We grade used battery modules from electric vehicles before they go into stationary storage.
Our sites need a mobile regenerative test system that charges and discharges battery modules and returns their energy.

1. We expect to order 120 systems a year.
2. Test at least 14 modules at once, each up to 85 V, 45 A and 2.2 kW, charging or discharging.
3. Recover at least 75 % of the discharge energy, for other modules or the mains.
4. If one power unit fails, at least 10 modules can still be tested.
5. The site feed is 400/230 V, 50/60 Hz, three phases with full-size neutral and earth, fused at 160 A, with 10 kA fault current. Its cable comes from overhead: 45 mm across, four cores of 95 mm² and an earth of 50 mm².
6. Battery leads (16 mm²) leave at the rear near the floor, apart from mains wiring. Each module has one temperature probe.
7. The cabinet takes at most 700 x 1,150 mm of floor, operator's console not counted.
8. It weighs at most 450 kg, rolls by hand, can be braked, and passes a doorway 2.1 m high.
9. It houses our 4U industrial computer (IEC 60297, 450 mm deep, 14 kg) and carries a 21.5-inch monitor (VESA 100).
10. Operators sit or stand. The keyboard moves at least 350 mm in height, comes down to 700 mm or lower, and stays put under a further 40 N.
11. An emergency stop in front, or opening the rear, cuts power to testers and batteries in two independent ways. The lockable isolator's handle is 0.6 to 1.9 m above the floor (IEC 60204-1).
12. Protective bonding is 0.1 ohm at most. No live part can be touched (IP20).
13. It works indoors at 0 to 40 °C, and its state can be seen across the hall.

The maker is a control-cabinet and power-electronics builder with sheet-metal, machining and assembly shops, and the usual suppliers of castings, mouldings, extrusions, circuit boards, wound parts and finishes.

**Design reasoning**

**Dividing the power**

1. **Four bays of four channels.** Fourteen modules at 2.2 kW make 31 kW, and ten must survive a failure.
   - Two units of seven leave only seven.
   - Three units of five leave ten. But a 50 A choke is 83 mm across its winding and needs a board 84 wide. Five boards at 87 pitch take 432 mm, and a 19-inch case has 425 inside.
   - Four units of four give 16 channels and leave 12. I rate each channel at 100 V, 50 A and 2.5 kW, so a bay handles 10 kW.

2. **One single-phase converter to each bay.** A three-phase bridge would load the mains evenly, but its link must exceed √2 x 400 = 566 V, which calls for 1,200 V transistors. On 230 V the peak is 325 V, so a 400 V link and 650 V modules serve. With about 1 kW of losses a bay draws 11,000 / 230 = 48 A. The price is imbalance: two converters share L1, which carries 96 A, or 106 A on low mains. If those two charge while the others feed back 44 A each, the neutral carries 106 + 44 = 150 A. All four main cores are therefore 95 mm².

3. **A 200 V bus between converter and tester.** It carries about 52 A. Tinned copper bars of 12 x 5 leave each case, and cranked links of 12 x 3 join them. The links come off when a unit is exchanged. The converter's transformer isolates batteries from mains, with a tape barrier between its windings.

**Keeping air, battery leads and mains apart**

4. **A stack of 36U.** From the top: 5U card cage, 2U controls, four times a 2U converter over a 3U tester, 4U computer, 5U of vent panels. Switchgear in units of its own needs 15U. Even if it filled the vented 5U, it would add 10U, or 444 mm, to a cabinet of 1,822 and miss the doorway. The computer is 450 deep and the cage 306, so two gear plates on the rear rails stand behind them.

5. **Air from front to rear.** At an estimated 4 kW of loss and a 10 K rise the flow is 4,000 / (1.2 x 1,005 x 10) = 0.33 m³/s. Twenty-four 80 mm fans share it at 50 m³/h each. The door's 528 slots of 56 x 6 open 0.177 m², so air leaves at 1.9 m/s. A baffle under each tester's lid sends it through the heat sinks.

6. **Leads in their own lane.** The testers end about 270 mm before the door. Battery leads are tied to four lacing bars, drop into a steel trough and leave through a brush. A clear cover shuts off the contactor and branch wiring. Two logger cards take eight probes each.

7. **A welded frame of folded 2 mm steel.** On an uneven floor two castors at opposite corners may carry all 380 kg, 190 kg each if the load is central; each is rated at 250 kg. With the arm out, the left pair carries about 183 + 14 x 1.14 / 0.44 = 219 kg, and one of them may take nearly all of it. Wheel loads must be weighed in that position with 40 N on the tray; above 250 kg, stronger castors are needed. Two 8 mm pads spread their bolts' load into the 2 mm floor.

**Stopping mains and batteries**

8. **The mains path.** The cable enters by an M63 roof gland and reaches a four-pole 160 A breaker high on the upper gear plate. A riser leads down to a 200 A contactor, filter, distribution block and four 63 A breakers. The breaker's shaft meets a padlockable handle on the door at 1,694 mm.

9. **Two ways to stop.** Stop button and door switch each open two lines to a two-channel safety relay, which drops the main contactor and the one that feeds the testers' auxiliary supplies. If the relay alone also dropped the enable signal to the bridges, one that stuck would hold both ways on. The second line therefore carries that signal itself, through a contact of the relay. The enable inputs of 16 channels and 4 converters take at most 2 mA each, 40 mA in all, and pass over the door switch's test pulses. Losing either the enable signal or the auxiliary supply opens the battery relays, one in each pole.

10. **Earthing.** A copper bar stands on three bare frame studs. Leads run from it to the gear, testers, converters, door, roof and right side; the left side is earthed from the frame.

**A console that stays where it is left**

11. **A parallelogram arm.** A vertical slide on the cabinet would give the height, but could not by itself bring the console round to the operator. Links of 316 mm, from 44° above level to 35° below, lift 316 x (sin 44° + sin 35°) = 401 mm and keep the tray level. About 14 kg hangs on them: 14 x 9.81 x 0.316 = 43 N m when level. A gas spring balances this, and friction, estimated at 18 N m, holds the rest.

12. **Tipping.** With the arm level and the console turned outward, 14 kg act about 0.7 m outside the nearest wheel line, and 40 N on the tray's edge 0.92 m: 137 x 0.7 + 40 x 0.92 = 133 N m. The cabinet resists with 366 x 9.81 x 0.219 = 786 N m.

13. **A folding signal tower.** It shows red, amber and green at up to 2,397 mm and folds for the doorway.

**Making 120 a year**

- Frame, panels and cases: sheet steel, punched or laser-cut, then folded. Threads in thin sheet are drawn collars. No press tools beyond a turret punch's are needed.
- Heat sinks: 28 a system, 3,360 a year, which justifies two extruded sections. Only the power modules' seats are milled.
- Arm joints: milled 6061 aluminium, with turned pins and bronze or PTFE-lined bushes.
- Bars, links and earth bar: copper, cut and drilled or tapped; links also bent.
- Board supports: sawn GPO-3 laminate.
- Tray belly: thermoformed ABS. Column cap, grip and holders: printed.
- Chokes and transformers: toroids, wound and glued to their boards.
- Bought: switchgear, filter, fans, power semiconductors, computer, monitor, gas spring, castors, tower, locks and fasteners.

**Order of assembly**

1. Weld the frame with its studs and lacing bars, coat it, fit castors.
2. Bolt in the two ladders of rails and support angles.
3. Fit the mains filter; swing in the gear plates and wire them; fit riser and earth bar.
4. Build and test the power units on the bench.
5. Load computer, testers, converters and cage; bolt the bus links.
6. Fit front panels, harnesses, mains cover, roof, tower and door.
7. Fit arm and monitor, then the sides.
8. Test bonding, insulation and stop; calibrate.

**Check against the brief**

1. 120 a year: processes suit it; not costed.
2. Modules: met by rating, 16 at 100 V, 50 A, 2.5 kW; heating to be tested.
3. Recovery: estimated at 85 to 90 %; to be tested.
4. After a failure: met, 12 remain. Exchanging a unit needs the whole rack isolated.
5. Feed: current met by rating, 150 A at most against 160 A, and twice the estimated losses would make it 32,000 / 207 = 155 A; the main breaker's heating and running at 60 Hz are to be tested. Cable: met, the gland takes 40 to 48 mm. The main breaker is rated 25 kA, the branches 10 kA; the contactor's behaviour at 10 kA is to be tested. L1 may carry 22 kVA (96 x 230) while the other phases carry almost none, so each site needs its network operator's consent.
6. Leads and probes: met, with the brush 226 mm above the floor, cover and trough between leads and mains, and 16 probe inputs. Protection after a first earth fault: missed. There is no insulation monitor on the battery side, so a first earth fault stays unseen and the next touch of a module can give a shock from the 200 V bus. Before release, each of the four buses needs a monitor that shuts its bay down and opens its battery relays. Its place, its wiring to bars, earth and processor board, and a threshold that holds with four modules connected have to be worked out; the model doesn't have these monitors.
7. Floor: met, about 682 x 1,045 over the handles and with the castors turned outward.
8. Mass: 380 kg estimated, to be weighed. Brakes: met; the push that rolls it is to be tested. Doorway: met, 1,927 with the tower folded, though it then reaches 400 beyond the left side and needs a doorway over 1,000 wide, even with the console swung to the front. The buyer has yet to confirm that width; for less, the tower must fold to the right, over the roof.
9. Computer and monitor: met; the 4U bay is about 750 deep against 450, and the bracket has VESA 100 holes.
10. Keyboard: travel met, 401 mm; lowest keys about 600 mm. Under 40 N the worst imbalance is about 12 N m against 18 N m of friction; to be tested. The highest keys, at about 1,000 mm, are low for tall people standing. Moving the wall bracket and its holes up 80 mm would give 680 to 1,080; the buyer has to be asked which range suits.
11. Stop: two independent ways provided; to be tested. If the relay sticks, the second line still drops the enable signal; if that line stays closed, the first still drops the relay and with it both contactors. Isolator: met, its axis at 1,694 mm, within the 1.7 m that the standard recommends; the grip's end is at 1,724 mm.
12. Bonding and IP20: to be tested.
13. Surroundings: running at 0 and at 40 °C to be tested. Visible state: met by the tower.

design.py (build123d, millimetres) builds the pieces and their assembly, and ends with product, the parts list, where each made piece names the folder of its shop programs. Its other words: bodies: what moves as one, the first standing still; joins: how the copies of a body hold; joints: a tree, each at 0 in the pose drawn; stops: copies that meet at the end of a range; loops: pins that close a linkage; order: each copy with the way it comes from, and how far; show: about six seconds of the product at work; carries: the load of its use; yearly: how many are made in a year; spec: the ratings, loads, sizes and flows of such a product; drives: what moves each axis; tools: tool points with their payload; harnesses: wires and cables with their ends, holds and runs, cut to length. Part 1 of 6:

FILE: design.py
"""Regenerative battery module test rack: 36U, four testers of four channels, four grid converters, sit-stand arm."""

from collections import defaultdict, namedtuple
from functools import partial
from math import atan2, copysign, cos, degrees, dist, radians, sin, tan

from build123d import *


Core = namedtuple("Core", "outside inside high")
Exhaust = namedtuple("Exhaust", "high columns rows middle")  # a field of upright slots
Gear = namedtuple("Gear", "wide high shoulder deep top bottom small", defaults=["", ""])  # a piece of switchgear and its rows of terminals
Fitted = namedtuple("Fitted", "rail middle rows unit at turn")  # on a plate: its rails, their middle and the gear on each; the one unit that is screwed on

# ---- Sheet and holes ----
FRAME_T, CASE_T, SKIN_T = 2, 1.5, 1.2
CLEAR, BOARD_HOLE = {3: 3.4, 4: 4.5, 5: 5.5, 6: 6.6, 8: 9}, {3: 3.2, 4: 4.3}
PITCH = {3: 0.5, 4: 0.7, 5: 0.8, 6: 1, 8: 1.25, 10: 1.5}
DEVICE_HOLE = 22.3  # IEC 60947-5-1
TIE_SLOT, TIE_SPAN, RING_T = (6, 2.5), 9, 1  # slots for a cable tie; ring terminal
CRUSH, PEG_CRUSH = 0.15, 0.08  # oversize of plastic pegs in punched and in drilled holes
SUNK_HEAD = 6.72  # ISO 10642 M3
CONICAL_WASHER = {4: (9, 1), 5: (11, 1.2), 6: (14, 1.5), 8: (18, 2)}  # DIN 6796: across, thick
TOOTHED_WASHER = {3: (6, 0.4), 4: (8, 0.5), 5: (10, 0.6), 6: (11, 0.7)}  # DIN 6797
COLLAR_H, COLLAR_CLEAR = {3: 1.3, 5: 2}, 5  # tapped collars, as high as the sheet gives; the hole that goes over an M3 collar
STUD_D, STUD_L, STUD_FLANGE, STUD_SEAT, LUG_BEND = 6, 16, 14, 2, 20  # earth stud; the lug lies on its bare flange

# ---- Rack, IEC 60297 ----
U, UNITS = 44.45, 36
PANEL_W, PANEL_GAP, RACK_HOLE_X, RACK_OPENING, RACK_SQUARE = 482.6, 0.8, 232.55, 450, 9.5
HOLES_IN_U = (6.35, 22.225, 38.1)
PANEL_HOLES = {2: (22.225, 66.675), 3: (38.1, 95.25), 4: (38.1, 139.7), 5: (38.1, 184.15), 7: (38.1, 273.05), 8: (38.1, 317.5)}
RACK_Z, RAIL_Y = 161, 30
REAR_RAIL_Y, RAIL_LEG, RAIL_SCREW = 790, 50, 32
COMPUTER_U, CONTROL_U, CAGE_U = 5, 29, 31
TESTER_US = (9, 14, 19, 24)
CONVERTER_US = tuple(u + 3 for u in TESTER_US)
SHELF = 1.2  # top of a support angle above its unit's lower edge
ANGLE_W, ANGLE_H, ANGLE_END, ANGLE_TAB = 56, 36, 16, 48
ANGLE_TIES = [(17, 120 * k) for k in range(-2, 3)]
SHELVES = (COMPUTER_U, *TESTER_US, *CONVERTER_US, CAGE_U)
ANGLE_SPAN = REAR_RAIL_Y - RAIL_Y - 2 * RAIL_SCREW
VENT, VENT_PITCH, VENT_COLUMNS, VENT_ROWS = 4, 7, 60, {2: 10, 3: 16}
RACK_SLOT = 10, 7
PANEL_LIP, RAIL_END = (9, 424), 4

# ---- Cabinet ----
WIDTH, BASE_Z, TOP_Z = 600, 100, 1822
DEPTH = 1000
FLOOR_Z, ROOF_Z, MID_Z = BASE_Z + FRAME_T, TOP_Z - FRAME_T, (BASE_Z + TOP_Z) / 2
POST_NOSE, POST_STEP, POST_W, POST_D, POST_R = 28, 24, 52, 60, 14
BAY_X = WIDTH / 2 - POST_W
SIDE_X = WIDTH / 2 - FRAME_T
BEAM_H, BEAM_LIP, BEAM_R = 58, 22, 4
ROOF_SCREW_XS, ROOF_SCREW_Y, ROOF_SIDE_SCREW = (-255, 0, 255), 16, 14
SILL_SCREWS = [(-260, 14), (260, 14)]
MEMBER_US, MEMBER_H, MEMBER_W, MEMBER_TIE_YS = (2.5, 10.5, 25.5, 33.5), 50, 38, (680, 550)
SIDE_SCREW_YS, SIDE_LIP, SIDE_GAP = (-380, -200, 0, 200, 380), (12, 1590), 2
SIDE_HALF, SIDE_SPLIT = DEPTH / 2 - POST_D - SIDE_GAP, -250  # the left side parts behind the arm
SIDE_SCREW_Z = (ROOF_Z - FLOOR_Z - BEAM_H) / 2
SIDE_STUD, ROOF_STUD, DOOR_STUD, FRAME_STUD_Y = (380, -480), (215, 935), (235, 690), 940  # earth studs
ARM_CABLE_HOLE, ARM_BOLT_HOLE, TOWER_CABLE_HOLE, GROMMET_D = (205, 920), 11, 10, 40
DOOR_W, DOOR_H, DOOR_Z, DOOR_CORNER, DOOR_OPEN = 538, 1474, 1022, 3.5, 120
DOOR_SLOT, DOOR_SLOT_PITCH, DOOR_SLOTS, DOOR_FIELDS = (56, 6), (64, 13), (6, 22), (-480, -160, 160, 480)
HINGE_X, HINGE_OFF, HINGE_ZS = 271, 7, (-560, 0, 560)
LOCK_X, LOCK_Z, CAM_Y, CAM_T = -220, 110, -POST_STEP - FRAME_T, 4  # between two lacing bars
SENSOR_X, SENSOR_Z, SENSOR_HOLE = -257, 600, 12.2
ENTRY_W, ENTRY_H, ENTRY_R, ENTRY_Z, ENTRY_SCREW = 536, 110, 4, 226, (259, 38)
BRUSH_X, BRUSH, TROUGH, TROUGH_TIE = -125, (180, 60), (450, 122), 40  # the battery leads' way out; wide and deep behind the entry plate
GLAND_AT, GLAND_D, GLAND_HOLE, INCOMER_D = (160, 830), 63, 63.3, 45  # in the roof
RISER_D, RISER_Y, RISER_TOP, RISER_FOOT = 40.5, 852, 1540, 555  # the cable from the main breaker down to the contactor, and where its sheath ends
RISER_CLAMP, RISER_SCREW = (20, 2.5), 32  # its clamps' band, wide and thick; their screw behind the cable
RISER_X = RISER_D / 2 + RISER_CLAMP[1] - BAY_X
LACING, LACING_RISE, LACING_TIES, LEAD_TIE = (32, 22), 25, (15, 30), (3, 9)  # bars for the battery leads, with slots for 7.6 mm ties
LACING_ZS = [RACK_Z + U * unit + LACING_RISE for unit in TESTER_US]

# ---- Castors ----
CASTOR_X, CASTOR_Y, CASTOR_PLATE, CASTOR_BOLTS = 249, 80, (70, 95, 4), (50, 76)
WHEEL_D, WHEEL_W, TRAIL = 76, 34, 30
CASTORS = [(-CASTOR_X, CASTOR_Y, 180), (CASTOR_X, CASTOR_Y, 62), (-CASTOR_X, DEPTH - CASTOR_Y, 270), (CASTOR_X, DEPTH - CASTOR_Y, 270)]
PAD_T, PAD_R = 8, 4

# ---- Control panel and tower ----
LAMP_X, OFF_X, ON_X, STOP_X = -135, -45, 45, 135
GUARD_T, BUTTON_TRAVEL, STOP_TRAVEL = 2, 3, 4
LAMP_D, SWITCH_D = 45, 48  # behind the panel
FLAP_HINGE, FLAP_OPEN = (-14, 21), 100
TOWER_X, TOWER_Y, TOWER_HINGE_Z, POLE_OFF = -180, 60, 1877, 21
TOWER_D, POLE_D, POLE_START, POLE_L, TOWER_BODY_H, LENS_H, RING_H = 57, 22, 20, 160, 147, 53, 11
FOOT_W, FOOT_H, FOOT_L, FOOT_FACE, FOOT_SCREW, FOOT_BOLT = 50, 29, 58, -20, (16, 22), (15, 47)
FOOT_T, FOOT_HOLE = 4, TOWER_CABLE_HOLE + 5
LIGHT_ZS = [TOWER_BODY_H + k * (LENS_H + RING_H) for k in range(3)]

# ---- Tester and converter: y from the ears' face, z from the support angle ----
CASE_W, TESTER_H = 428, 130
CASE_D, CONVERTER_H, CONVERTER_FRONT = 700, 84, 14
CASE_IN = CASE_W - 2 * CASE_T
END_LIP, LID_LIP, END_SCREW, END_CORNER, EAR_LEG, EAR_SLOT = 24, 16, 16, 4.5, 28, 6.4
END_SCREW_RISE, LID_SCREW_YS, LID_SCREW_DROP = 22, {TESTER_H: (180, 540), CONVERTER_H: (120, 660)}, 10
REAR_TAB, REAR_TAB_X, TAB_RISE = 50, CASE_W / 2 + 0.2 + CASE_T, 12  # the converter's rear wall reaches round its sides; tabs and ears start clear of the floor's bends
FAN, FAN_D, FAN_HOLES = 80, 38, 71.5
TESTER_FANS = [(x, 47) for x in (-128, -8, 112)]
CONVERTER_FANS = [(x, CONVERTER_H / 2) for x in (-123, -34, 55)]
FAN_OPENING, FAN_LEAD, FAN_PILOT, FAN_CLEAR = (77, 75), (32, 29), 4.3, 5.3
GUARD_WIRE, GUARD_EYE, GUARD_KNEE, GUARD_RINGS = 1.6, 8.5, 6, (10, 17, 24, 31, 38)
FRONT_SCREWS = [(x, 98) for x in (-130, 0, 130)]
FRONT_VENTS = [(40, 2, (0, 109)), (28, 1, (-42, 119.5))]  # columns, rows, middle
LED_X, LED_Z, LED_D, LED_PITCH, LEDS = 176, 104, 4, 10, 6
EXHAUST_W, EXHAUST_PITCH, EXHAUST_WEB = 5, 8, 4
TESTER_EXHAUST, CONVERTER_EXHAUST, CAGE_EXHAUST = Exhaust(29, 35, 2, (-60, 87)), Exhaust(24, 30, 2, (-24, 48)), Exhaust(29, 40, 1, (0, 188))
SPACER_L, SPACER_HOLE, FAN_HEADER_XS = 8, 4.2, [x + 14 for x, _ in FRONT_SCREWS]
FILM_T, BEARER_L, BEARER_W, BEARER_H, BOARD_T = 0.5, CASE_IN - 8, 20, 12, 2
BOARD_Z = CASE_T + FILM_T + BEARER_H
BOARD_TOP = BOARD_Z + BOARD_T
BOARD_Y, BOARD_L, CHANNEL_W, CONVERTER_BOARD_W = 96, 600, 84, 400
BOARD_R, BOARD_NOTCH, FILM_YS = 2, (70, 16), (-6, BOARD_L - 14)
FRONT_BOARD_XS, FRONT_BOARD_ZS = (-140, 142, 207), (90, 105, 116)  # its ends and its step
CHANNEL_XS = tuple(-166 + 87 * k for k in range(4))
LOOM_TIES = [(x + 45, 62) for x in CHANNEL_XS]
BEARER_YS, CARRIER_YS, CARRIER_Y = (10, 262), (528, 578), 572  # from a board's front edge
REST_XS, CONVERTER_REST_Y = (-BEARER_L / 2, CHANNEL_XS[-1] + CHANNEL_W / 2), 369  # between the leads of coils and capacitors
BEARER_SCREW_X, CARRIER_SCREW_X = 30, -14  # the last holds a board next to its power terminal
PROCESSOR_X, PROCESSOR_W, CHANNEL_HEADER = 176, 66, (27, 28)
SINK_W, SINK_BASE, SINK_L, SINK_TAP, FIN_ROOT, FIN_TIP, FIN_PITCH = 54, 10, 230, 14, 3, 1.4, 10
CHANNEL_FINS, CONVERTER_FINS, SINK_Y, SINK_SCREW, CHANNEL_SINK_X = 10, 7, 135, 80, 12
SINK_RELIEF, SINK_SKIM = (1.5, 4), 0.5  # at the foot of the mounting face, clear of the solder pads; what is milled off a module's seat
WELL, WELL_X, CHANNEL_WELL, CONVERTER_WELL = (5.5, 19), -5.5, 35, -35  # the thermistor's hole in a sink's base, at the semiconductors' seat: across and deep; its places
BAFFLE_Y, BAFFLE_T, BAFFLE_LIP, BAFFLE_W, BAFFLE_PLAY, BAFFLE_LIFT = 182, 2, 20, CASE_IN - 7, 1.5, 6
PAD, TRANSISTOR, TRANSISTOR_Y, CLAMP_Z, CLAMP_T = 0.3, (5, 16, 21), 16, 16.5, 6  # TO-247
LEAD_PITCH, LEAD_X, CLAMP = 5.45, 2.5, (2 * TRANSISTOR_Y + TRANSISTOR[1], 12)
BRIDGE, BRIDGE_SCREW, BRIDGE_Z, BRIDGE_PINS, BRIDGE_PITCH, BRIDGE_HOLE = (12, 82, 38), 35, 26.5, 8, 7, 2.5
CHOKE, TRANSFORMER, CORE_EDGE, WINDING, LEAD_ANGLE = Core(74, 45, 35), Core(102, 66, 40), 1.5, 4.5, 24
BARRIER, LEAD_REACH, LEAD_BEND = 0.5, 14, 6  # tape between the transformer's windings; the primary's sleeved ends stand so much further out
LEAD_D, LEAD_HOLE, LEAD_OFF = {1: 4.5, 2: 5.5}, {1: 4.8, 2: 5.8}, 0.8  # tinned ends of a first and a second layer
LEAD_OUT, TRANSISTOR_HOLE = BOARD_T + 1.5, 1.5
CHANNEL_CHOKE, LINE_CHOKES, TRANSFORMER_AT = (0, 345), [(-150, 330), (-150, 425)], (20, 360)
TERMINAL, TERMINAL_OUT, TERMINAL_PITCH, TERMINAL_WIRE_Z, TERMINAL_HOLE = (30, 28, 32), 14, 15, 11, 2
MAINS_TERMINAL_X, CONVERTER_PORT_X, STAGE_LIFT = -170, 118, 4
JACK_PEG, JACK_PEG_SPAN, JACK_PEG_BACK, JACK_H = 3.2, 11.43, 5.65, 13.5  # RJ45 socket
BATTERY_PORT, SENSE_PORT, LINK_PORT = (-21, 39, 15), (6.5, 10, 13), (23, 17, 15)  # windows for a channel's plugs: x, wide, high
BAR_W, BAR_T, BUS_LINK_T, BAR_YS, BAR_XS = 12, 5, 3, (557, 537), (158, 184)  # plus, minus
BAR_SEAT, BAR_SHANK, BAR_HOLE, SHANK_CLEAR = 2, (6, 5), 6.1, 8  # solder-in terminal under a bar: its flange, its shank, its holes in board and carrier
BAR_Z = BOARD_TOP + BAR_SEAT
BUSHING_X, BUSHING_Z, BUSHING_T, BUSHING_SCREW = sum(BAR_XS) / 2, BAR_Z + BAR_T / 2, 6, 20
BUSHING, BUSHING_RISE, BUSHING_R, BUSHING_SLOT, BUSHING_WINDOW = (62, 39), 7.5, 3, (BAR_W + 6, BAR_T + 0.6), (51, 18)
TAB_SHORT, TAB_LONG, TAB_END, LINK_START, LINK_DROP = 14, 42, 8, 7, 25  # behind the rear panels
HOOD, HOOD_T, HOOD_Z, HOOD_SCREW = (50, 60, 182), 2, 4, (31.5, 70)
INLET_HOLE, INLET_AT, EARTH_AT, BOND_AT = (27.4, 19.8), (105, 100), (118, 62), (95, 62)  # IEC 60320 C14; earth studs
SUPPLY, SUPPLY_SCREW, SUPPLY_AT, SUPPLY_STRIP = (30, 129, 97), 37, (470, 62), (-23, 50.5)
SUPPLY_WAYS = {label: 9.5 * k for k, label in enumerate(("+", "-", "PE", "N", "L"), -2)}
INLET_D, INLET_TABS, SPADE_L = 18, {"L": (-7, -3), "N": (7, -3), "PE": (0, 4)}, 8

# ---- Card cage and computer ----
CAGE_W, CAGE_H, FASCIA_H = 415, 219, 30.7
CAGE_D, CAGE_SCREW_YS, CAGE_SUPPLY, CAGE_INLET = 306, (60, 250), (110, 110), (130, 90)
CAGE_FLANGE, CAGE_WALL_W, CAGE_LID_NOTCH, FASCIA_FOOT = (LID_LIP, CAGE_D - 50), CAGE_W - 6, (4 * CASE_T, 26), 4
PORT_WINDOW, SENSOR_WINDOW, BACKPLANE_MARGIN = (20, 20), (18, 68), 8
SLOTS, SLOT_PITCH, SLOT_GAP, SLOT_SCREW_ZS = 12, 34.5, 0.3, (39, 206.5)
SLOT_XS = [(k - (SLOTS - 1) / 2) * SLOT_PITCH for k in range(SLOTS)]
CAGE_RAIL, CAGE_RAIL_YS, CAGE_TAP = (18, 12), (11, 282), 14
CARD_XS, CARD, CARD_T, GUIDE_H = [x + 10 for x in SLOT_XS[:3]], (280, 148.2), 1.6, 6
CARD_PLAY = 0.3  # at each edge of a card, and beside it
FINGERS, FINGER_PITCH, TONGUE, SOCKET = 30, 2.54, (8, 78.4), (9, 88, 15.5)
SOCKET_SLOT, TONGUE_LEAD = (FINGERS + 1) * FINGER_PITCH, 1
CARD_Z = sum(SLOT_SCREW_ZS) / 2
BACKPLANE_Y = CAGE_RAIL_YS[1] + CAGE_RAIL[0] / 2
BACKPLANE_SCREWS = [(SLOT_XS[k], z) for k in (0, 4, 7) for z in SLOT_SCREW_ZS]
LINK_PORTS, TOWER_PORT, NETWORK_PORT, ENABLE_PORT = [(x, -58) for x in (-50, -23, 4, 31)], (-50, 36), (-10, 36), (31, 36)  # from the backplane's middle height
SENSOR_PORTS = [(x + SLOT_PITCH / 2, 0) for x in CARD_XS[1:]]
HANDLE_X, HANDLE_SPAN, HANDLE_REACH, HANDLE_D, HANDLE_R, HANDLE_TAP = 221, 176, 38, 10, 16, 12
ROCKER_AT, ROCKER_HOLE = (-194, 18), (12.9, 19.2)
ROCKER_D, ROCKER_TABS, CAGE_STUD, CAGE_TIES = 17.1, [(-3.5, 0), (3.5, 0)], (150, 55), [(x, 65) for x in (-140, -10, 120)]
SOCKETS = {"C13": (24.4, 16, 17), "RJ45": (11.9, 6.9, 13), "HDMI": (14, 5, 9)}  # wide, high, deep
COUPLER_PINS = [(-7, -2), (0, 2), (7, -2)]  # IEC 60320 C13 and C14
COMPUTER_PORTS, MONITOR_PORTS = {"C13": (160, 40), "RJ45": (110, 40), "HDMI": (-70, 40)}, {"C13": (115, -60), "HDMI": (80, -60)}
COMPUTER_H, COMPUTER_D, DRIVE_DOOR, DRIVE_HINGE = 174, 450, (-46, 210, 25, 166), (-9, 29)
DRIVE_PANES = [[(-8, 50), (101, 50), (48, 142), (-8, 142)], [(152, 50), (164, 50), (164, 142), (99, 142)]]
DRIVE_LOCK = (78, 148)

# ---- Mains and control plates: x and z from their lower middle ----
MAINS_ROW, CONTROL_ROW = (1, 8), (CONTROL_U, 7)  # first unit, units
PLATE_LIP = 14
DIN_RAILS, DIN_H, DIN_PITCH, NOSE_H = {"DIN rail": 305, "Short DIN rail": 205}, 7.5, 25, 45  # IEC 60715, 35 x 7.5
BRANCH_X, BRANCH_PITCH, BRANCH_Z, BLOCK_Z = 43, 54, 240, 45  # a pole's width of air between the breakers; 115 between their terminals and the block's, to bow the jumpers in
BRANCH_XS = [BRANCH_X + (k - 1.5) * BRANCH_PITCH for k in range(4)]
MAINS_GEAR = Fitted("Short DIN rail", BRANCH_X, {BLOCK_Z: [("Distribution block", BRANCH_X)], BRANCH_Z: [("Branch breaker", x) for x in BRANCH_XS]}, "Contactor", (-135, 135), 0)
CONTROL_GEAR = Fitted("DIN rail", 22, {62: [("Control terminals", -90), ("Control fuses", -34), ("Safety relay", -2), ("Network switch", 34), ("Control supply", 77),
                                            ("Control breaker", 114), ("Tester contactor", 148)]}, "Main breaker", (-20, 244), -90)
MAINS_GROMMET, FEED_TIES, COIL_TIES = (198, 322), [(30, 328), (-100, 322)], [(110, 150), (-55, 150)]
CONTROL_GROMMET, CONTROL_TIES, TAP_TIES = (195, 120), [(x, 145) for x in (-190, -80, 10, 90)], [(-100, 170), (50, 170)]
PROBE_SOCKETS, PROBE_WINDOW, PROBE_SOCKET_D, PROBE_TIES = [(-172, 70), (-172, 115)], (65.4, 13.4), 12, [(-190, 22), (-154, 22)]  # the user's leads are tied under their sockets
MOUTH, HEAVY_MOUTH, HEAVY_PITCH = (11, 5.5), (19, 5.5), 30  # terminals for 25 and for 95 mm2, their clamps shut on a ferrule
GEAR_FOOT, GEAR_FOOT_T, GEAR_FOOT_OUT = (16, 20), 4, 6.5
COVER_T, COVER_XS, COVER_YS, COVER_ZS, COVER_FOOT = 3, (-201, -70, 149), (133, 61), (78, 353), 24  # inside: left wall, step, right wall; over the contactor, round the breakers
COVER_WING, COVER_NOTCH, COVER_SCREWS = (-244, 225), (14, 80), [(-216, 150), (164, 98), (164, 300)]  # it reaches out over the riser's end; the way in for the coil's wires
COVER_VENT, COVER_VENT_PITCH, COVER_VENT_ZS = (40, 4), 10, (125, 315)  # a row of slots below and above the breakers
FILTER_AT, FILTER_SCREWS, FILTER_L, FILTER_WAYS = (0, 560), (290, 115), 276, [(HEAVY_PITCH * (k - 1.5), 66) for k in range(4)]
FILTER_BODY, FILTER_STUD, MAINS_STUD, CONTROL_STUD = (240, 140), (0, 24), (208, 32), (190, 22)
ISOLATOR_X, ISOLATOR_Z = CONTROL_GEAR.at[0], RACK_Z + U * CONTROL_ROW[0] + CONTROL_GEAR.at[1]  # 0.6 to 1.7 m above the floor, IEC 60204-1
DRIVE, SHAFT, SHAFT_END, COUPLING = (54, 45, 35), 6, -22, (19, 36)  # the main breaker's drive; y from the door's face

# ---- Earth bar and socket strip, upright on the right depth members ----
EARTH_BAR, EARTH_Y, EARTH_ZS, STRIP, STRIP_Y, STRIP_LEAD_Z = (5, 25), 850, (170, 1780), (40, 44), 912, 1150
MEMBER_ZS = [RACK_Z + U * unit for unit in MEMBER_US]
EARTH_STUD_ZS, STRIP_L = MEMBER_ZS[:1] + MEMBER_ZS[2:], MEMBER_ZS[-1] - MEMBER_ZS[0]
INCOMER_EARTH_Z, SIDE_EARTH_Z, STRIP_EARTH_Z, DOOR_EARTH_Z, ROOF_EARTH_Z = 1685, 400, 1385, 1735, 1765
FILTER_EARTH_Z, MAINS_EARTH_Z, CONTROL_EARTH_Z = 185, 350, 1560
MODULE_EARTH_ZS = {unit: round(RACK_Z + U * (unit + 2.7)) for unit in TESTER_US + CONVERTER_US}
EARTH_WAY_ZS = sorted([FILTER_EARTH_Z, MAINS_EARTH_Z, SIDE_EARTH_Z, STRIP_EARTH_Z, *MODULE_EARTH_ZS.values(), CONTROL_EARTH_Z, DOOR_EARTH_Z, ROOF_EARTH_Z])
OUTLETS = [(0, 205 + 74 * k) for k in range(16)]

# ---- Arm ----
ARM_Y = 120
WALL_X = -SIDE_X - SKIN_T
BRACKET_T, BRACKET_W, BRACKET_ZS, BRACKET_BOLT_Y, BRACKET_BOLT_ZS = 18, 86, (825, 1034), 25, (843, 1008)
BRACKET_GRIP, UPRIGHT, UPRIGHT_T = 10, (80, 730), SIDE_X - BAY_X - MEMBER_W
SWING_X, LUG_Z, LUG_T, LUG_R, BOSS_R = -354, 889, 26, 31, 29
SWIVEL_D, SWIVEL_SEAT, BUSH_D, BUSH_L, BUSH_FLANGE = 25, 24, 28, 20, 1.5
STUB_D, SWIVEL_GAP, SWIVEL_WASHER_T = 22, 0.8, 2  # the pin's end, which carries the spring and the washer
STOP_R, STOP_D, STOP_SEAT, STOP_L = 22.5, 8, 16, 24
CLIP_D, CLIP_Z, LINK_CLIPS, COLUMN_CLIP = 11, 7.5, (-110, -250), (30, 365)
SWING, PAN = (-60, 90), (-180, 0)
KNUCKLE_Z = LUG_Z + BUSH_FLANGE
PIVOT_X, PIVOT_Z, PIVOT_GAP, PIVOT_LEAN, PIVOT_D = -393, 955, 38, 17, 8
LINK_L, RISE, SHOULDER = 316, 44, 18
FALL = 35
TONGUE_W, DISC_GAP, LINK_WALL, LOWER_T, LINK_PIN_SEAT = 40, 1.1, 6, 3, 14
JOURNAL_D, PIVOT_PROUD, PIVOT_KEY = 16, 1.5, (8, 6)  # the upper link's screws and their hexagon sockets
PIVOT_THREAD, PIVOT_RELIEF, FRICTION_HEAD = (10, 11.5), (7.8, 2.5), (22, 4)  # across, long
FRICTION_WASHER, PRESSURE_WASHER = (JOURNAL_D + 0.5, 25.4, 3.9), (JOURNAL_D + 0.5, 34, 2)  # inside and outside the link's rear wall: bore, across, thick
UPPER_SEAT, LOWER_SEAT = 18, 12  # for the links' bronze bushes
LINK_IN = TONGUE_W + 2 * FRICTION_WASHER[2]
LOWER_W = TONGUE_W + 0.8 + 2 * LOWER_T
LINK_TOP, LINK_CROWN, LINK_SKIRT, LINK_CEILING, LOWER_DROP, LOWER_R = 19, 27, 31, 13, 21, 10
PIVOT_TAP, EYE_SLOT, EYE_FLOOR, WASHER_RECESS, GROOVE_DEPTH, CORNER_R = 17, 12, 14, 36, 7.5, 6.5
BRACKET_RS, PAN_BLOCK_H, ADJUSTER_SINK, FORK_W, FORK_FLOOR, SWIVEL_TAP = (3, 12), 56, 6.5, 8.4, -12, 14
PAN_OFF, HEAD_TOP, ADJUSTER_X, ANCHOR_W, ANCHOR_BACK, POCKET_ZS = 56, 36, -23, 16, -31, (-28, 26)
EYE_R, KNUCKLE_TOE, KNUCKLE_BACK_H, KNUCKLE_H, LINK_NOSE, LINK_CHIN = 12, 30, 41.5, 80, 16, 8
NOTCH_U, NOTCH_V, NOTCH_R, NOTCH_LIP_R, HEAD_STEP, HEAD_BLEND, BOLT_SINK = 9.5, 0.7, 4.2, 7, 14, 11, 15
LINK_RS, CROWN_END, LINK_GAP_END, LINK_GAP_R, LOWER_RS, WEB_END, WEB_RELIEF = (13, 12, 10), 2, 7, 8.5, (10, 8), 6, 13
ADJUSTER_HOLES, NUT_SINK, POCKET_W, POCKET_R, ANCHOR_HALF, ANCHOR_R, ANCHOR_SHOE = (6.2, 11, 15), 8, ANCHOR_W + 0.4, 5.2, 8, 7, 14
WRIST_X, WRIST_Z = PIVOT_X - LINK_L * cos(radians(RISE)), PIVOT_Z + LINK_L * sin(radians(RISE))
LOW_X, LOW_Z = -PIVOT_GAP * sin(radians(PIVOT_LEAN)), -PIVOT_GAP * cos(radians(PIVOT_LEAN))  # lower pivot from upper
PAN_X, PAN_Z = WRIST_X - PAN_OFF, WRIST_Z + HEAD_TOP
SPRING_L = dist((WRIST_X, WRIST_Z), (PIVOT_X + LOW_X, PIVOT_Z + LOW_Z))
SPRING_SLOPE = degrees(atan2(WRIST_Z - PIVOT_Z - LOW_Z, PIVOT_X + LOW_X - WRIST_X))

# ---- Column, monitor and keyboard tray ----
COLUMN_W, COLUMN_D, COLUMN_WALL, COLUMN_L, COLUMN_Y, COLUMN_Z = 96, 25, 3, 580, 50, 960
WINDOW, WINDOW_R, WINDOW_Z = (24, 60), 5, 141  # heights on the column count from its foot
SEAM, SEAM_ZS = (2, 0.5), (70, 198)  # across the column's front, below and above the window: wide, deep
COLUMN_R, CAP_T, CAP_PLUG, CAP_PLAY, KNOB_STUD, KNOB_HUB, ACCESS_HOLE = 4, 2, 9, 0.3, 8, 16, 10.5
TRACK_Z, TRACK_T, TRACK_BOLT_X, TRACK_BOLT_ZS, EAR_T, EAR_R = 254, 6, 38, (298, 565), 9, 3
GUIDE_X, GUIDE, GUIDE_Z, GUIDE_SCREW_ZS = 29.5, (9, 8), 264, (320, 545)
MONITOR, MONITOR_Z, MONITOR_LIFT, VESA = (512, 42, 305), 439, (-25, 100), 100
CARRIAGE_W, CARRIAGE_H, TILT_Y, TILT_NOSE, TILT = 80, 70, -34, 12, (-15, 5)
CARRIAGE_BACK, CARRIAGE_SEAT, TILT_HOLE, KNOB_TAP = -TILT_Y - TRACK_T - 0.5, -TILT_Y - TRACK_T - GUIDE[1], 8.1, 17
NECK_Y, NECK_HALF, NECK_R, NOSE_R, GROOVE_W = 12, 20, 8.5, 30, GUIDE[0] + 0.5  # the carriage
VESA_STRAP, VESA_R, TILT_EAR, TILT_EAR_HOLE = 20, 5, (10, 28), 8.2
NYLON_T, FOLD_WASHER_T = 1.6, 2
KEEPER_Z, KEEPER_L, KEEPER_THREAD, KEEPER_HEAD, KEEPER_TAP = 17, 25, (6, 11), (13, 5.5), 15  # ISO 7379 shoulder screw above the knob
KEEPER_WIRE, KEEPER_COIL, KEEPER_FREE = 2, 12.6, 18  # its spring
KEEPER_FITTED = TILT_Y + CARRIAGE_BACK + KEEPER_L - COLUMN_WALL - NYLON_T
FOLD_Y, FOLD_Z, FOLD, AXLE_D, AXLE_HOLE, AXLE_TAP = 12, 52, 80, 10, 10.2, 20
CHEEK = COLUMN_D - FOLD_Y
TRAY_W, TRAY_T, TRAY_FRONT, TRAY_BACK, TRAY_Z, YOKE_T = 457, 2, -317, -42, -60, 6  # from the fold axis
YOKE_X, YOKE_R = COLUMN_W / 2 + FOLD_WASHER_T + YOKE_T, 1.5 * YOKE_T
YOKE_TOP, YOKE_RS, YOKE_KNEE, YOKE_FRONT, YOKE_TONGUE = 16, (3, 10), -30, TRAY_BACK + 4, TRAY_FRONT + 6
TRAY_R, DECK_LIP, MOUSE_TRAY_R, MOUSE_PLAY, MOUSE_STOP_D, WELD_LAND = 6, 16, 12, 1.4, 6, 3
TUNNEL_YS, MOUSE_TRAY, MOUSE_TRAVEL, MOUSE_STOP_Y, MOUSE_EDGE = (-252, -64), (478, 10), 200, -76, 1.5
DECK_Z = TRAY_Z + 2 * TRAY_T + MOUSE_TRAY[1] + 0.9
BELLY, BELLY_Y, BELLY_H, BELLY_T, GRIP_D, GRIP_SCREW_X = (420, 230), -162, 21, 2, 36, 30
DISH_RIM, DISH_FLOOR, GRIP_HALVES, GRIP_R = (396, 206), (254, 150), (81, 69), 8
BELLY_R, DISH_R, BELLY_NOTCH, BELLY_NOTCH_R, GRIP_SEAT, GRIP_SINK = 24, 20, (2 * YOKE_X - 16, 60), 5, 11, 9
BELLY_NOTCH_YS, GRIP_PLAY = (-54, -284), 0.5  # the yoke's tongue runs through the belly into the grip
HOLDER_Z, HOLDER_SCREW_ZS, MOUSE_X, SCANNER_X, HOLDER_WALL = -51, (-38, -20), 97, -112, 3
MOUSE_HOLDER, SCANNER_HOLDER, MOUSE_NOTCH = (70, 84), (100, 76), [(-27, 34), (-19, -10, 6), (12, -10, 6), (17, 34)]
HOLDER_D, HOLDER_R, KEY_HOLE, CROSSBAR_XS = 41, 9, 8, (SCANNER_X - 30, MOUSE_X + 25)
CROSSBAR_T, CROSSBAR_SCREWS = 8, [(-30, -32), (30, -32)]

X, Y, Z = Vector(1, 0, 0), Vector(0, 1, 0), Vector(0, 0, 1)
CUT, KEEP = Mode.SUBTRACT, Mode.INTERSECT
CENTRE = [(0, 0)]


# ======== Sketches ========

def grid(nu, nv, du, dv, at=(0, 0)):
    return [(at[0] + (i - (nu - 1) / 2) * du, at[1] + (k - (nv - 1) / 2) * dv) for i in range(nu) for k in range(nv)]


def polar(r, angle, at=(0, 0)):
    return at[0] + r * cos(radians(angle)), at[1] + r * sin(radians(angle))


def on_tangent(r, angle, v):
    """The point at height v on the line that touches a circle of radius r at that angle."""
    return (r - v * sin(radians(angle))) / cos(radians(angle)), v


def outline(*corners):
    """A polygon of (u, v) corners; (u, v, radius) rounds one."""
    with BuildSketch() as sketch:
        Polygon(*[c[:2] for c in corners], align=None)
        for c in corners:
            if len(c) > 2:
                fillet(sketch.vertices().sort_by_distance((*c[:2], 0))[0], c[2])
    return sketch.sketch


def repeated(sketch, points):
    return Sketch([sketch.face().moved(Pos(*p)) for p in points])


def discs(d, points=CENTRE):
    with BuildSketch() as sketch:
        Circle(d / 2)
    return repeated(sketch.sketch, points)


def rects(wide, high, points=CENTRE, r=0):
    with BuildSketch() as sketch:
        RectangleRounded(wide, high, r) if r else Rectangle(wide, high)
    return repeated(sketch.sketch, points)


def slots(long, wide, points=CENTRE, turn=0):
    with BuildSketch() as sketch:
        SlotOverall(long, wide, rotation=turn)
    return repeated(sketch.sketch, points)


def folded(t, *corners):
    """Section of sheet that lies to the left of the corners; inner radius t, or a corner's third number."""
    points = [Vector(*c[:2]) for c in corners]
    lefts = [Z.cross((b - a).normalized()) for a, b in zip(points, points[1:])]
    near, far = [], []
    for c, p, before, after in zip(corners, points, lefts[:1] + lefts, lefts + lefts[-1:]):
        q = p + (before + after) * (t / (1 + before.dot(after)))
        r, turn = c[2] if len(c) > 2 else t, before.cross(after).Z
        radii = ((), ()) if abs(turn) < 1e-9 else ((r + t,), (r,)) if turn > 0 else ((r,), (r + t,))
        near.append((p.X, p.Y, *radii[0]))
        far.append((q.X, q.Y, *radii[1]))
    return outline(*near, *far[::-1])


def hexagon(across):
    return outline(*[polar(across / 2 / cos(radians(30)), 60 * k) for k in range(6)])


def stop_groove(limits):
    """The arc in a swivel's upper part in which the stop pin runs."""
    with BuildSketch() as sketch:
        with BuildLine(mode=Mode.PRIVATE):
            arc = CenterArc((0, 0), STOP_R, 180.5 - limits[1], limits[1] - limits[0] - 1)
        SlotArc(arc, STOP_D + 0.4)
    return sketch.sketch


def fan_openings(points):
    with BuildSketch() as sketch:
        Circle(FAN / 2)
        Rectangle(*FAN_OPENING, mode=KEEP)
    return repeated(sketch.sketch, points)


def exhaust_slots(field):
    return rects(EXHAUST_W, field.high, grid(field.columns, field.rows, EXHAUST_PITCH, field.high + EXHAUST_WEB, field.middle))


def fan_screws(fans):
    return [p for at in fans for p in grid(2, 2, FAN_HOLES, FAN_HOLES, at)]


def tie_slots(points, turn=0):
    """A bridge between two slots, for a bundle that runs along u, or at that turn from it."""
    return rects(*TIE_SLOT[::-1 if turn else 1], [polar(side * TIE_SPAN / 2, turn + 90, at) for at in points for side in (-1, 1)])


def rack_slots(units, xs=(-RACK_HOLE_X, RACK_HOLE_X), drop=0):
    return slots(*RACK_SLOT, [(x, z - drop) for x in xs for z in PANEL_HOLES[units]])


# ======== Features of the piece that is being built ========

def prism(sketch, axis, start, end, mode=Mode.ADD):
    """Extrudes along an axis; the sketch is in (y, z), (x, z) or (x, y)."""
    low, high = sorted((start, end))
    plane = {"x": Plane.YZ.offset(low), "y": Plane.XZ.offset(-high), "z": Plane.XY.offset(low)}[axis]
    extrude(plane * sketch, amount=high - low, dir=plane.z_dir, mode=mode)


def block(x0, x1, y0, y1, z0, z1, mode=Mode.ADD):
    prism(rects(abs(x1 - x0), abs(y1 - y0), [((x0 + x1) / 2, (y0 + y1) / 2)]), "z", z0, z1, mode)


def holes(d, points, axis, start, end):
    prism(discs(d, points), axis, start, end, CUT)


def tapped_collars(points, axis, face, back, d=5):
    """Threads in collars that are drawn out of the sheet's back"""
    top = back + copysign(COLLAR_H[d], back - face)
    prism(discs(d + abs(back - face), points), axis, back, top)
    holes(d, points, axis, face, top)


def flange_collars(points, wide):
    """M3, in both side flanges of a case's panel."""
    for side in (-1, 1):
        tapped_collars(points, "x", side * wide / 2, side * (wide / 2 - CASE_T), 3)


def turned(axis, *corners, mode=Mode.ADD):
    """Revolves a section of (radius, length) corners about y or z."""
    plane, about = {"y": (Plane.XY, Axis.Y), "z": (Plane.XZ, Axis.Z)}[axis]
    revolve(plane * outline(*corners), about, mode=mode)


def pan(plane, wide, long, t, sides=None, ends=None, far_end=None):
    """Sheet with its outside on the plane and flanges of (height, length) along its normal."""
    bend = 2 * t
    extrude(plane * rects(wide - 2 * bend * bool(sides), long - 2 * bend * bool(ends)), amount=t)
    for turn, reach, flange in ((0, wide, sides), (180, wide, sides), (270, long, ends), (90, long, far_end or ends)):
        if flange:
            section = folded(t, (reach / 2 - 2 * bend, 0), (reach / 2, 0), (reach / 2, flange[0]))
            extrude(plane.location * Rot(Z=turn) * Rot(X=90) * section, amount=flange[1] / 2, both=True)


def sockets(ports, y):
    """The mouths of standard sockets in a face that looks toward +y."""
    for kind, at in ports:
        prism(rects(*SOCKETS[kind][:2], [at]), "y", y - SOCKETS[kind][2], y, CUT)
        if kind == "C13":
            prism(Pos(*at) * rects(2, 4, COUPLER_PINS), "y", y - SOCKETS[kind][2], y - 2)


def perforated(part, pattern, y0, y1):
    """Punches a field of holes, sketched in (x, z), through the sheet between y0 and y1: they are inner wires of its two faces."""
    faces = part.faces()
    for y in (y0, y1):
        skin = max((f for f in faces.filter_by(Axis.Y) if abs(f.center().Y - y) < 0.01), key=lambda f: f.area)
        faces.remove(skin)
        faces.append(Face(skin.outer_wire(), skin.inner_wires() + (Plane.XZ.offset(-y) * pattern).wires()))
    walls = [Face.extrude(edge, Y * (y1 - y0)) for edge in (Plane.XZ.offset(-y0) * pattern).edges()]
    return Part([Solid(Shell(faces + walls))])


def facing(normal, origin=(0, 0, 0)):
    return Plane(origin, x_dir=Y if normal.X else X, z_dir=normal)


# ======== Cabinet ========

CASTOR_HOLES = [p for x, y, _ in CASTORS for p in grid(2, 2, *CASTOR_BOLTS, (x, y))]
ROOF_SCREWS = [(x, y) for x in ROOF_SCREW_XS for y in (ROOF_SCREW_Y, DEPTH - ROOF_SCREW_Y)] + grid(2, 1, 2 * (SIDE_X - ROOF_SIDE_SCREW), 0, (0, DEPTH / 2))
FOOT_BOLTS = grid(2, 1, 2 * FOOT_BOLT[0], 0, (TOWER_X, TOWER_Y + FOOT_FACE + FOOT_BOLT[1]))
SIDE_SCREWS = {piece: [(SIDE_SCREW_YS[k], z) for k in ways for z in (-SIDE_SCREW_Z, SIDE_SCREW_Z)] for piece, ways in (("Right side", (0, 2, 4)), ("Left side", (1, 4)), ("Arm panel", (0,)))}
BRACKET_BOLTS = [(y, z) for y in (-BRACKET_BOLT_Y, BRACKET_BOLT_Y) for z in BRACKET_BOLT_ZS]
RAIL_SCREW_YS = (RAIL_Y + RAIL_SCREW, REAR_RAIL_Y - RAIL_SCREW)
UPRIGHT_Z = RACK_Z + U * (MEMBER_US[1] + MEMBER_US[2]) / 2
UPRIGHT_TAPS = [(y, z - UPRIGHT_Z) for y, z in BRACKET_BOLTS]


def make_front_post():
    with BuildPart() as post:
        section = folded(FRAME_T, (0, POST_D), (0, 0, POST_R - FRAME_T), (POST_NOSE, 0), (POST_NOSE, POST_STEP), (POST_W, POST_STEP))
        prism(section, "z", FLOOR_Z - MID_Z, ROOF_Z - MID_Z)
    return post.part


def make_rear_post():
    """Drilled alike at both ends, so that it serves on either side"""
    with BuildPart() as post:
        add(make_front_post())
        for end in (-1, 1):
            tapped_collars(grid(1, 2, 0, 2 * ENTRY_SCREW[1], (WIDTH / 2 - ENTRY_SCREW[0], end * (MID_Z - ENTRY_Z))), "y", POST_STEP, POST_STEP + FRAME_T)
            holes(SENSOR_HOLE, [(WIDTH / 2 + SENSOR_X, end * SENSOR_Z)], "y", POST_STEP, POST_STEP + FRAME_T)
    return post.part


def make_cross_beam():
    """The header; turned over, the sill. Its lips butt on the posts' steps."""
    half = WIDTH / 2 - POST_NOSE
    with BuildPart() as beam:
        prism(folded(FRAME_T, (POST_STEP, BEAM_H), (0, BEAM_H, BEAM_R), (0, 0), (POST_STEP, 0)), "x", -half, half)
        tapped_collars([(x, ROOF_SCREW_Y) for x in ROOF_SCREW_XS], "z", BEAM_H, BEAM_H - FRAME_T)
        tapped_collars(SILL_SCREWS, "z", 0, FRAME_T)
    return beam.part


def make_side_beam():
    half = DEPTH / 2 - POST_R - FRAME_T
    with BuildPart() as beam:
        prism(folded(FRAME_T, (BEAM_LIP, BEAM_H), (0, BEAM_H), (0, 0)), "y", -half, half)
        tapped_collars([(y, BEAM_H / 2) for y in SIDE_SCREW_YS], "x", 0, FRAME_T)
        tapped_collars([(ROOF_SIDE_SCREW, 0)], "z", BEAM_H, BEAM_H - FRAME_T)
    return beam.part


def make_depth_member():
    start, half = POST_STEP + FRAME_T, MEMBER_H / 2
    with BuildPart() as member:
        prism(folded(FRAME_T, (-MEMBER_W, -half), (0, -half), (0, half), (-MEMBER_W, half)), "y", start, DEPTH - start)
        tapped_collars([(y, 0) for y in (*RAIL_SCREW_YS, RISER_Y + RISER_SCREW, STRIP_Y)], "x", 0, -FRAME_T)
        prism(tie_slots([(y, 0) for y in MEMBER_TIE_YS]), "x", -FRAME_T, 0, CUT)
    return member.part


def lead_ties(count):
    return [x + side * TIE_SPAN for x, _ in grid(count, 1, LACING_TIES[1], 0) for side in (-1, 1)]


def make_lacing_bar():
    """Butts between the rear posts. A tester's battery leads are tied on its top, and on the way down to the backs of the bars below"""
    (deep, high), xs = LACING, lead_ties(LACING_TIES[0])
    with BuildPart() as bar:
        prism(folded(FRAME_T, (0, -high), (0, 0), (-deep, 0)), "x", -BAY_X, BAY_X)
        prism(rects(*LEAD_TIE, [(x, -deep / 2 - FRAME_T) for x in xs]), "z", -FRAME_T, 0, CUT)
        prism(rects(*LEAD_TIE, [(x, -high / 2 - FRAME_T) for x in xs]), "y", -FRAME_T, 0, CUT)
    return bar.part


def make_floor():
    with BuildPart() as floor:
        prism(rects(WIDTH, DEPTH, [(0, DEPTH / 2)], POST_R), "z", 0, FRAME_T)
        holes(CLEAR[8], CASTOR_HOLES, "z", 0, FRAME_T)
        tapped_collars(grid(2, 2, *FILTER_SCREWS, FILTER_AT), "z", FRAME_T, 0)
    return floor.part


def make_castor_pad():
    """Stiffens the floor from castor to castor and takes their bolts"""
    with BuildPart() as pad:
        prism(rects(2 * CASTOR_X + CASTOR_PLATE[0], CASTOR_PLATE[1], r=PAD_R), "z", 0, PAD_T)
        for x in (-CASTOR_X, CASTOR_X):
            holes(8, grid(2, 2, *CASTOR_BOLTS, (x, 0)), "z", 0, PAD_T)
    return pad.part


def make_arm_upright():
    with BuildPart() as upright:
        prism(rects(*UPRIGHT), "x", 0, UPRIGHT_T)
        holes(8, UPRIGHT_TAPS, "x", 0, UPRIGHT_T)
    return upright.part


def make_roof():
    with BuildPart() as roof:
        prism(rects(WIDTH, DEPTH, [(0, DEPTH / 2)], POST_R), "z", 0, FRAME_T)
        holes(CLEAR[6], ROOF_SCREWS, "z", 0, FRAME_T)
        tapped_collars(FOOT_BOLTS, "z", FRAME_T, 0)
        holes(TOWER_CABLE_HOLE, [(TOWER_X, TOWER_Y)], "z", 0, FRAME_T)
        holes(GLAND_HOLE, [GLAND_AT], "z", 0, FRAME_T)  # gland hole M63
    return roof.part


def side_panel(piece, inward, front, back):
    with BuildPart() as side:
        pan(facing(inward, (0, (front + back) / 2, 0)), back - front, ROOF_Z - FLOOR_Z - SIDE_GAP, SKIN_T, sides=SIDE_LIP)
        holes(CLEAR[6], SIDE_SCREWS[piece], "x", 0, inward.X * SKIN_T)
    return side.part


def make_right_side():
    return side_panel("Right side", -X, -SIDE_HALF, SIDE_HALF)


def make_left_side():
    """Comes off with the arm in place, for the computer's plugs and the monitor's cables"""
    return side_panel("Left side", X, SIDE_SPLIT + SIDE_GAP, SIDE_HALF)


def make_arm_panel():
    with BuildPart() as side:
        add(side_panel("Arm panel", X, -SIDE_HALF, SIDE_SPLIT))
        holes(ARM_BOLT_HOLE, [(ARM_Y + y - DEPTH / 2, z - MID_Z) for y, z in BRACKET_BOLTS], "x", 0, SKIN_T)
        holes(GROMMET_D, [(ARM_CABLE_HOLE[0] - DEPTH / 2, ARM_CABLE_HOLE[1] - MID_Z)], "x", 0, SKIN_T)
    return side.part


def make_rear_door():
    with BuildPart() as door:
        pan(facing(-Y), DOOR_W, DOOR_H, SKIN_T, sides=(POST_STEP, DOOR_H - 2 * DOOR_CORNER), ends=(POST_STEP, DOOR_W - 2 * DOOR_CORNER))
        holes(DEVICE_HOLE, [(LOCK_X, LOCK_Z), (ISOLATOR_X, ISOLATOR_Z - DOOR_Z)], "y", -SKIN_T, 0)
    return perforated(door.part, rects(*DOOR_SLOT, [p for z in DOOR_FIELDS for p in grid(*DOOR_SLOTS, *DOOR_SLOT_PITCH, (0, z))]), -SKIN_T, 0)


def make_entry_plate():
    """Folded to a trough for the battery leads, whose inner wall stands between the brush and the mains"""
    (wide, deep), half = TROUGH, ENTRY_H / 2
    floor = -half - FRAME_T
    with BuildPart() as plate:
        prism(rects(ENTRY_W, ENTRY_H, r=ENTRY_R), "y", 0, FRAME_T)
        prism(folded(FRAME_T, (0, 0), (0, floor), (-deep, floor), (-deep, half)), "x", -wide / 2, wide / 2)
        holes(CLEAR[6], grid(2, 2, 2 * ENTRY_SCREW[0], 2 * ENTRY_SCREW[1]), "y", 0, FRAME_T)
        prism(rects(*BRUSH, [(BRUSH_X, 0)], ENTRY_R), "y", 0, FRAME_T, CUT)
        prism(rects(*LEAD_TIE, [(x, -TROUGH_TIE) for x in lead_ties(LACING_TIES[0] - 1)]), "z", floor - FRAME_T, floor, CUT)
    return plate.part


def make_rack_rail():
    """IEC 60297 square holes in front; the support angles are spot-welded to the side leg."""
    half = UNITS * U / 2
    with BuildPart() as rail:
        prism(folded(FRAME_T, (0, RAIL_LEG), (0, 0), (BAY_X - RACK_OPENING / 2, 0)), "z", -half - RAIL_END, half + RAIL_END)
        holes(CLEAR[6], [(RAIL_SCREW, u * U - half) for u in MEMBER_US], "x", 0, FRAME_T)
        squares = [(BAY_X - RACK_HOLE_X, k * U + z - half) for k in range(UNITS) for z in HOLES_IN_U]
        prism(rects(RACK_SQUARE, RACK_SQUARE, squares), "y", 0, FRAME_T, CUT)
    return rail.part


def make_support_angle():
    half, under = ANGLE_SPAN / 2 + ANGLE_END, SHELF - FRAME_T
    with BuildPart() as angle:
        prism(folded(FRAME_T, (0, under + ANGLE_H), (0, under), (ANGLE_W, under)), "y", -half, half)
        prism(rects(2 * ANGLE_TAB, 6 * FRAME_T, grid(2, 1, 2 * half, 0, (0, under))), "x", 0, ANGLE_W, CUT)
        prism(tie_slots(ANGLE_TIES, 90), "z", under, SHELF, CUT)
    return angle.part

def blank_panel(units):
    """A 19-inch panel with a lip above and below, which lies between the rails."""
    with BuildPart() as panel:
        pan(facing(Y, (0, -CASE_T, units * U / 2)), PANEL_W, units * U - PANEL_GAP, CASE_T, ends=PANEL_LIP)
        prism(rack_slots(units), "y", -CASE_T, 0, CUT)
    return panel.part


def vent_panel(units):
    vents = grid(VENT_COLUMNS, VENT_ROWS[units], VENT_PITCH, VENT_PITCH, (0, units * U / 2))
    return perforated(blank_panel(units), rects(VENT, VENT, vents), -CASE_T, 0)


def make_vent_panel_2u():
    return vent_panel(2)


def make_vent_panel_3u():
    return vent_panel(3)


def make_control_panel():
    with BuildPart() as panel:
        add(blank_panel(2))
        holes(DEVICE_HOLE, [(x, U) for x in (LAMP_X, OFF_X, ON_X, STOP_X)], "y", -CASE_T, 0)
    return panel.part


def make_hinge_pin_leaf():
    with BuildPart() as leaf:
        prism(discs(12), "z", -35, 0)
        prism(outline((0, -6), (5, -HINGE_OFF), (15, -HINGE_OFF), (15, -4), (4, 0)), "z", -35, 0)
        prism(discs(7), "z", 0, 25)
    return leaf.part


def make_hinge_socket_leaf():
    with BuildPart() as leaf:
        prism(discs(12), "z", 0, 35)
        prism(outline((0, -6), (-5, -HINGE_OFF), (-22, -HINGE_OFF), (-22, -4), (-4, 0)), "z", 0, 35)
        holes(7.1, CENTRE, "z", 0, 27)
    return leaf.part


def make_lock_housing():
    with BuildPart() as housing:
        turned("y", (5.05, -18), (11, -18), (11, 0), (14, 0), (13, 5), (5.05, 5))
    return housing.part


def make_lock_knob():
    with BuildPart() as knob:
        turned("y", (0, CAM_Y), (8, CAM_Y), (8, -18.1), (5, -18.1), (5, 5.1), (11, 5.1), (11, 14), (0, 14))
        prism(rects(9, 48, r=4), "y", 10, 30)
        prism(rects(8, 8), "y", CAM_Y - CAM_T + 0.2, CAM_Y)
        holes(5, CENTRE, "y", CAM_Y - CAM_T, CAM_Y + 7)
        block(-1, 1, 24, 30, -4, 4, CUT)
    return knob.part


def make_lock_cam():
    with BuildPart() as cam:
        prism(slots(52, 19, [(-16, 0)]), "y", CAM_Y - CAM_T, CAM_Y)
        chamfer(cam.edges().group_by(Axis.Y)[-1], 1.5)  # draws the door in
        prism(rects(8.1, 8.1), "y", CAM_Y - CAM_T, CAM_Y, CUT)
    return cam.part


def make_door_sensor():
    with BuildPart() as sensor:
        turned("y", (0, -40), (6, -40), (6, 0), (8.5, 0), (8.5, 4), (6, 4), (6, 20), (0, 20))
    return sensor.part


def make_mains_gland():
    r = GLAND_D / 2
    with BuildPart() as gland:
        turned("z", (0, -14), (r, -14), (r, 36), (r + 3, 36), (r - 4, 52), (0, 52))
        prism(hexagon(75), "z", 0, 8)
        prism(hexagon(72), "z", 16, 36)
        holes(INCOMER_D, CENTRE, "z", -14, 52)
    return gland.part


def make_riser_clamp():
    """Origin on the cable's axis; its doubled tab lies toward -x"""
    wide, thick = RISER_CLAMP
    r = RISER_D / 2 + thick
    with BuildPart() as clamp:
        prism(discs(2 * r), "z", -wide / 2, wide / 2)
        block(-r, thick - r, 0, RISER_SCREW + wide / 2, -wide / 2, wide / 2)
        holes(RISER_D, CENTRE, "z", -wide / 2, wide / 2)
        holes(CLEAR[5], [(RISER_SCREW, 0)], "x", -r, thick - r)
    return clamp.part


def make_brush_entry():
    """Its collar lines the cut edge, and six barbs catch behind the plate."""
    wide, high = BRUSH[0] - 0.4, BRUSH[1] - 0.4
    barbs = outline((-FRAME_T, -high / 2 - 0.8), (-FRAME_T, high / 2 + 0.8), (-8, high / 2), (-8, -high / 2))
    with BuildPart() as entry:
        prism(rects(BRUSH[0] + 20, BRUSH[1] + 20, r=6), "y", 0, 5)
        prism(rects(wide, high, r=ENTRY_R), "y", -8, 0)
        for x in (-60, 0, 60):
            prism(barbs, "x", x - 6, x + 6)
        for start, stop in ((-8, 2), (4, 5)):
            prism(rects(wide - 3, high - 3, r=ENTRY_R), "y", start, stop, CUT)
        prism(rects(wide - 3, 1), "y", 2, 4, CUT)
    return entry.part


def grommet(sheet, hole=GROMMET_D, wall=4):
    r = hole / 2
    with BuildPart() as rubber:
        turned("z", (r - wall, -2), (r + 2, -2), (r + 2, 0), (r, 0), (r, sheet), (r + 3, sheet), (r + 3, sheet + 2), (r - wall, sheet + 2))
    return rubber.part


def make_cable_clip():
    with BuildPart() as clip:
        prism(rects(20, 20, r=2), "z", 0, 1.5)
        prism(discs(CLIP_D + 3, [(0, CLIP_Z)]), "x", -5, 5)
        holes(CLIP_D, [(0, CLIP_Z)], "x", -5, 5)
        block(-5, 5, -0.5, 0.5, CLIP_Z, 2 * CLIP_Z, CUT)
    return clip.part


def make_castor_plate():
    thick = CASTOR_PLATE[2]
    with BuildPart() as plate:
        prism(rects(*CASTOR_PLATE[:2], r=8), "z", -thick, 0)
        turned("z", (0, -thick), (30, -thick), (32, -11), (6, -11), (6, -19.1), (12, -19.1), (12, -21), (0, -21))
        holes(CLEAR[8], grid(2, 2, *CASTOR_BOLTS), "z", -thick, 0)
    return plate.part
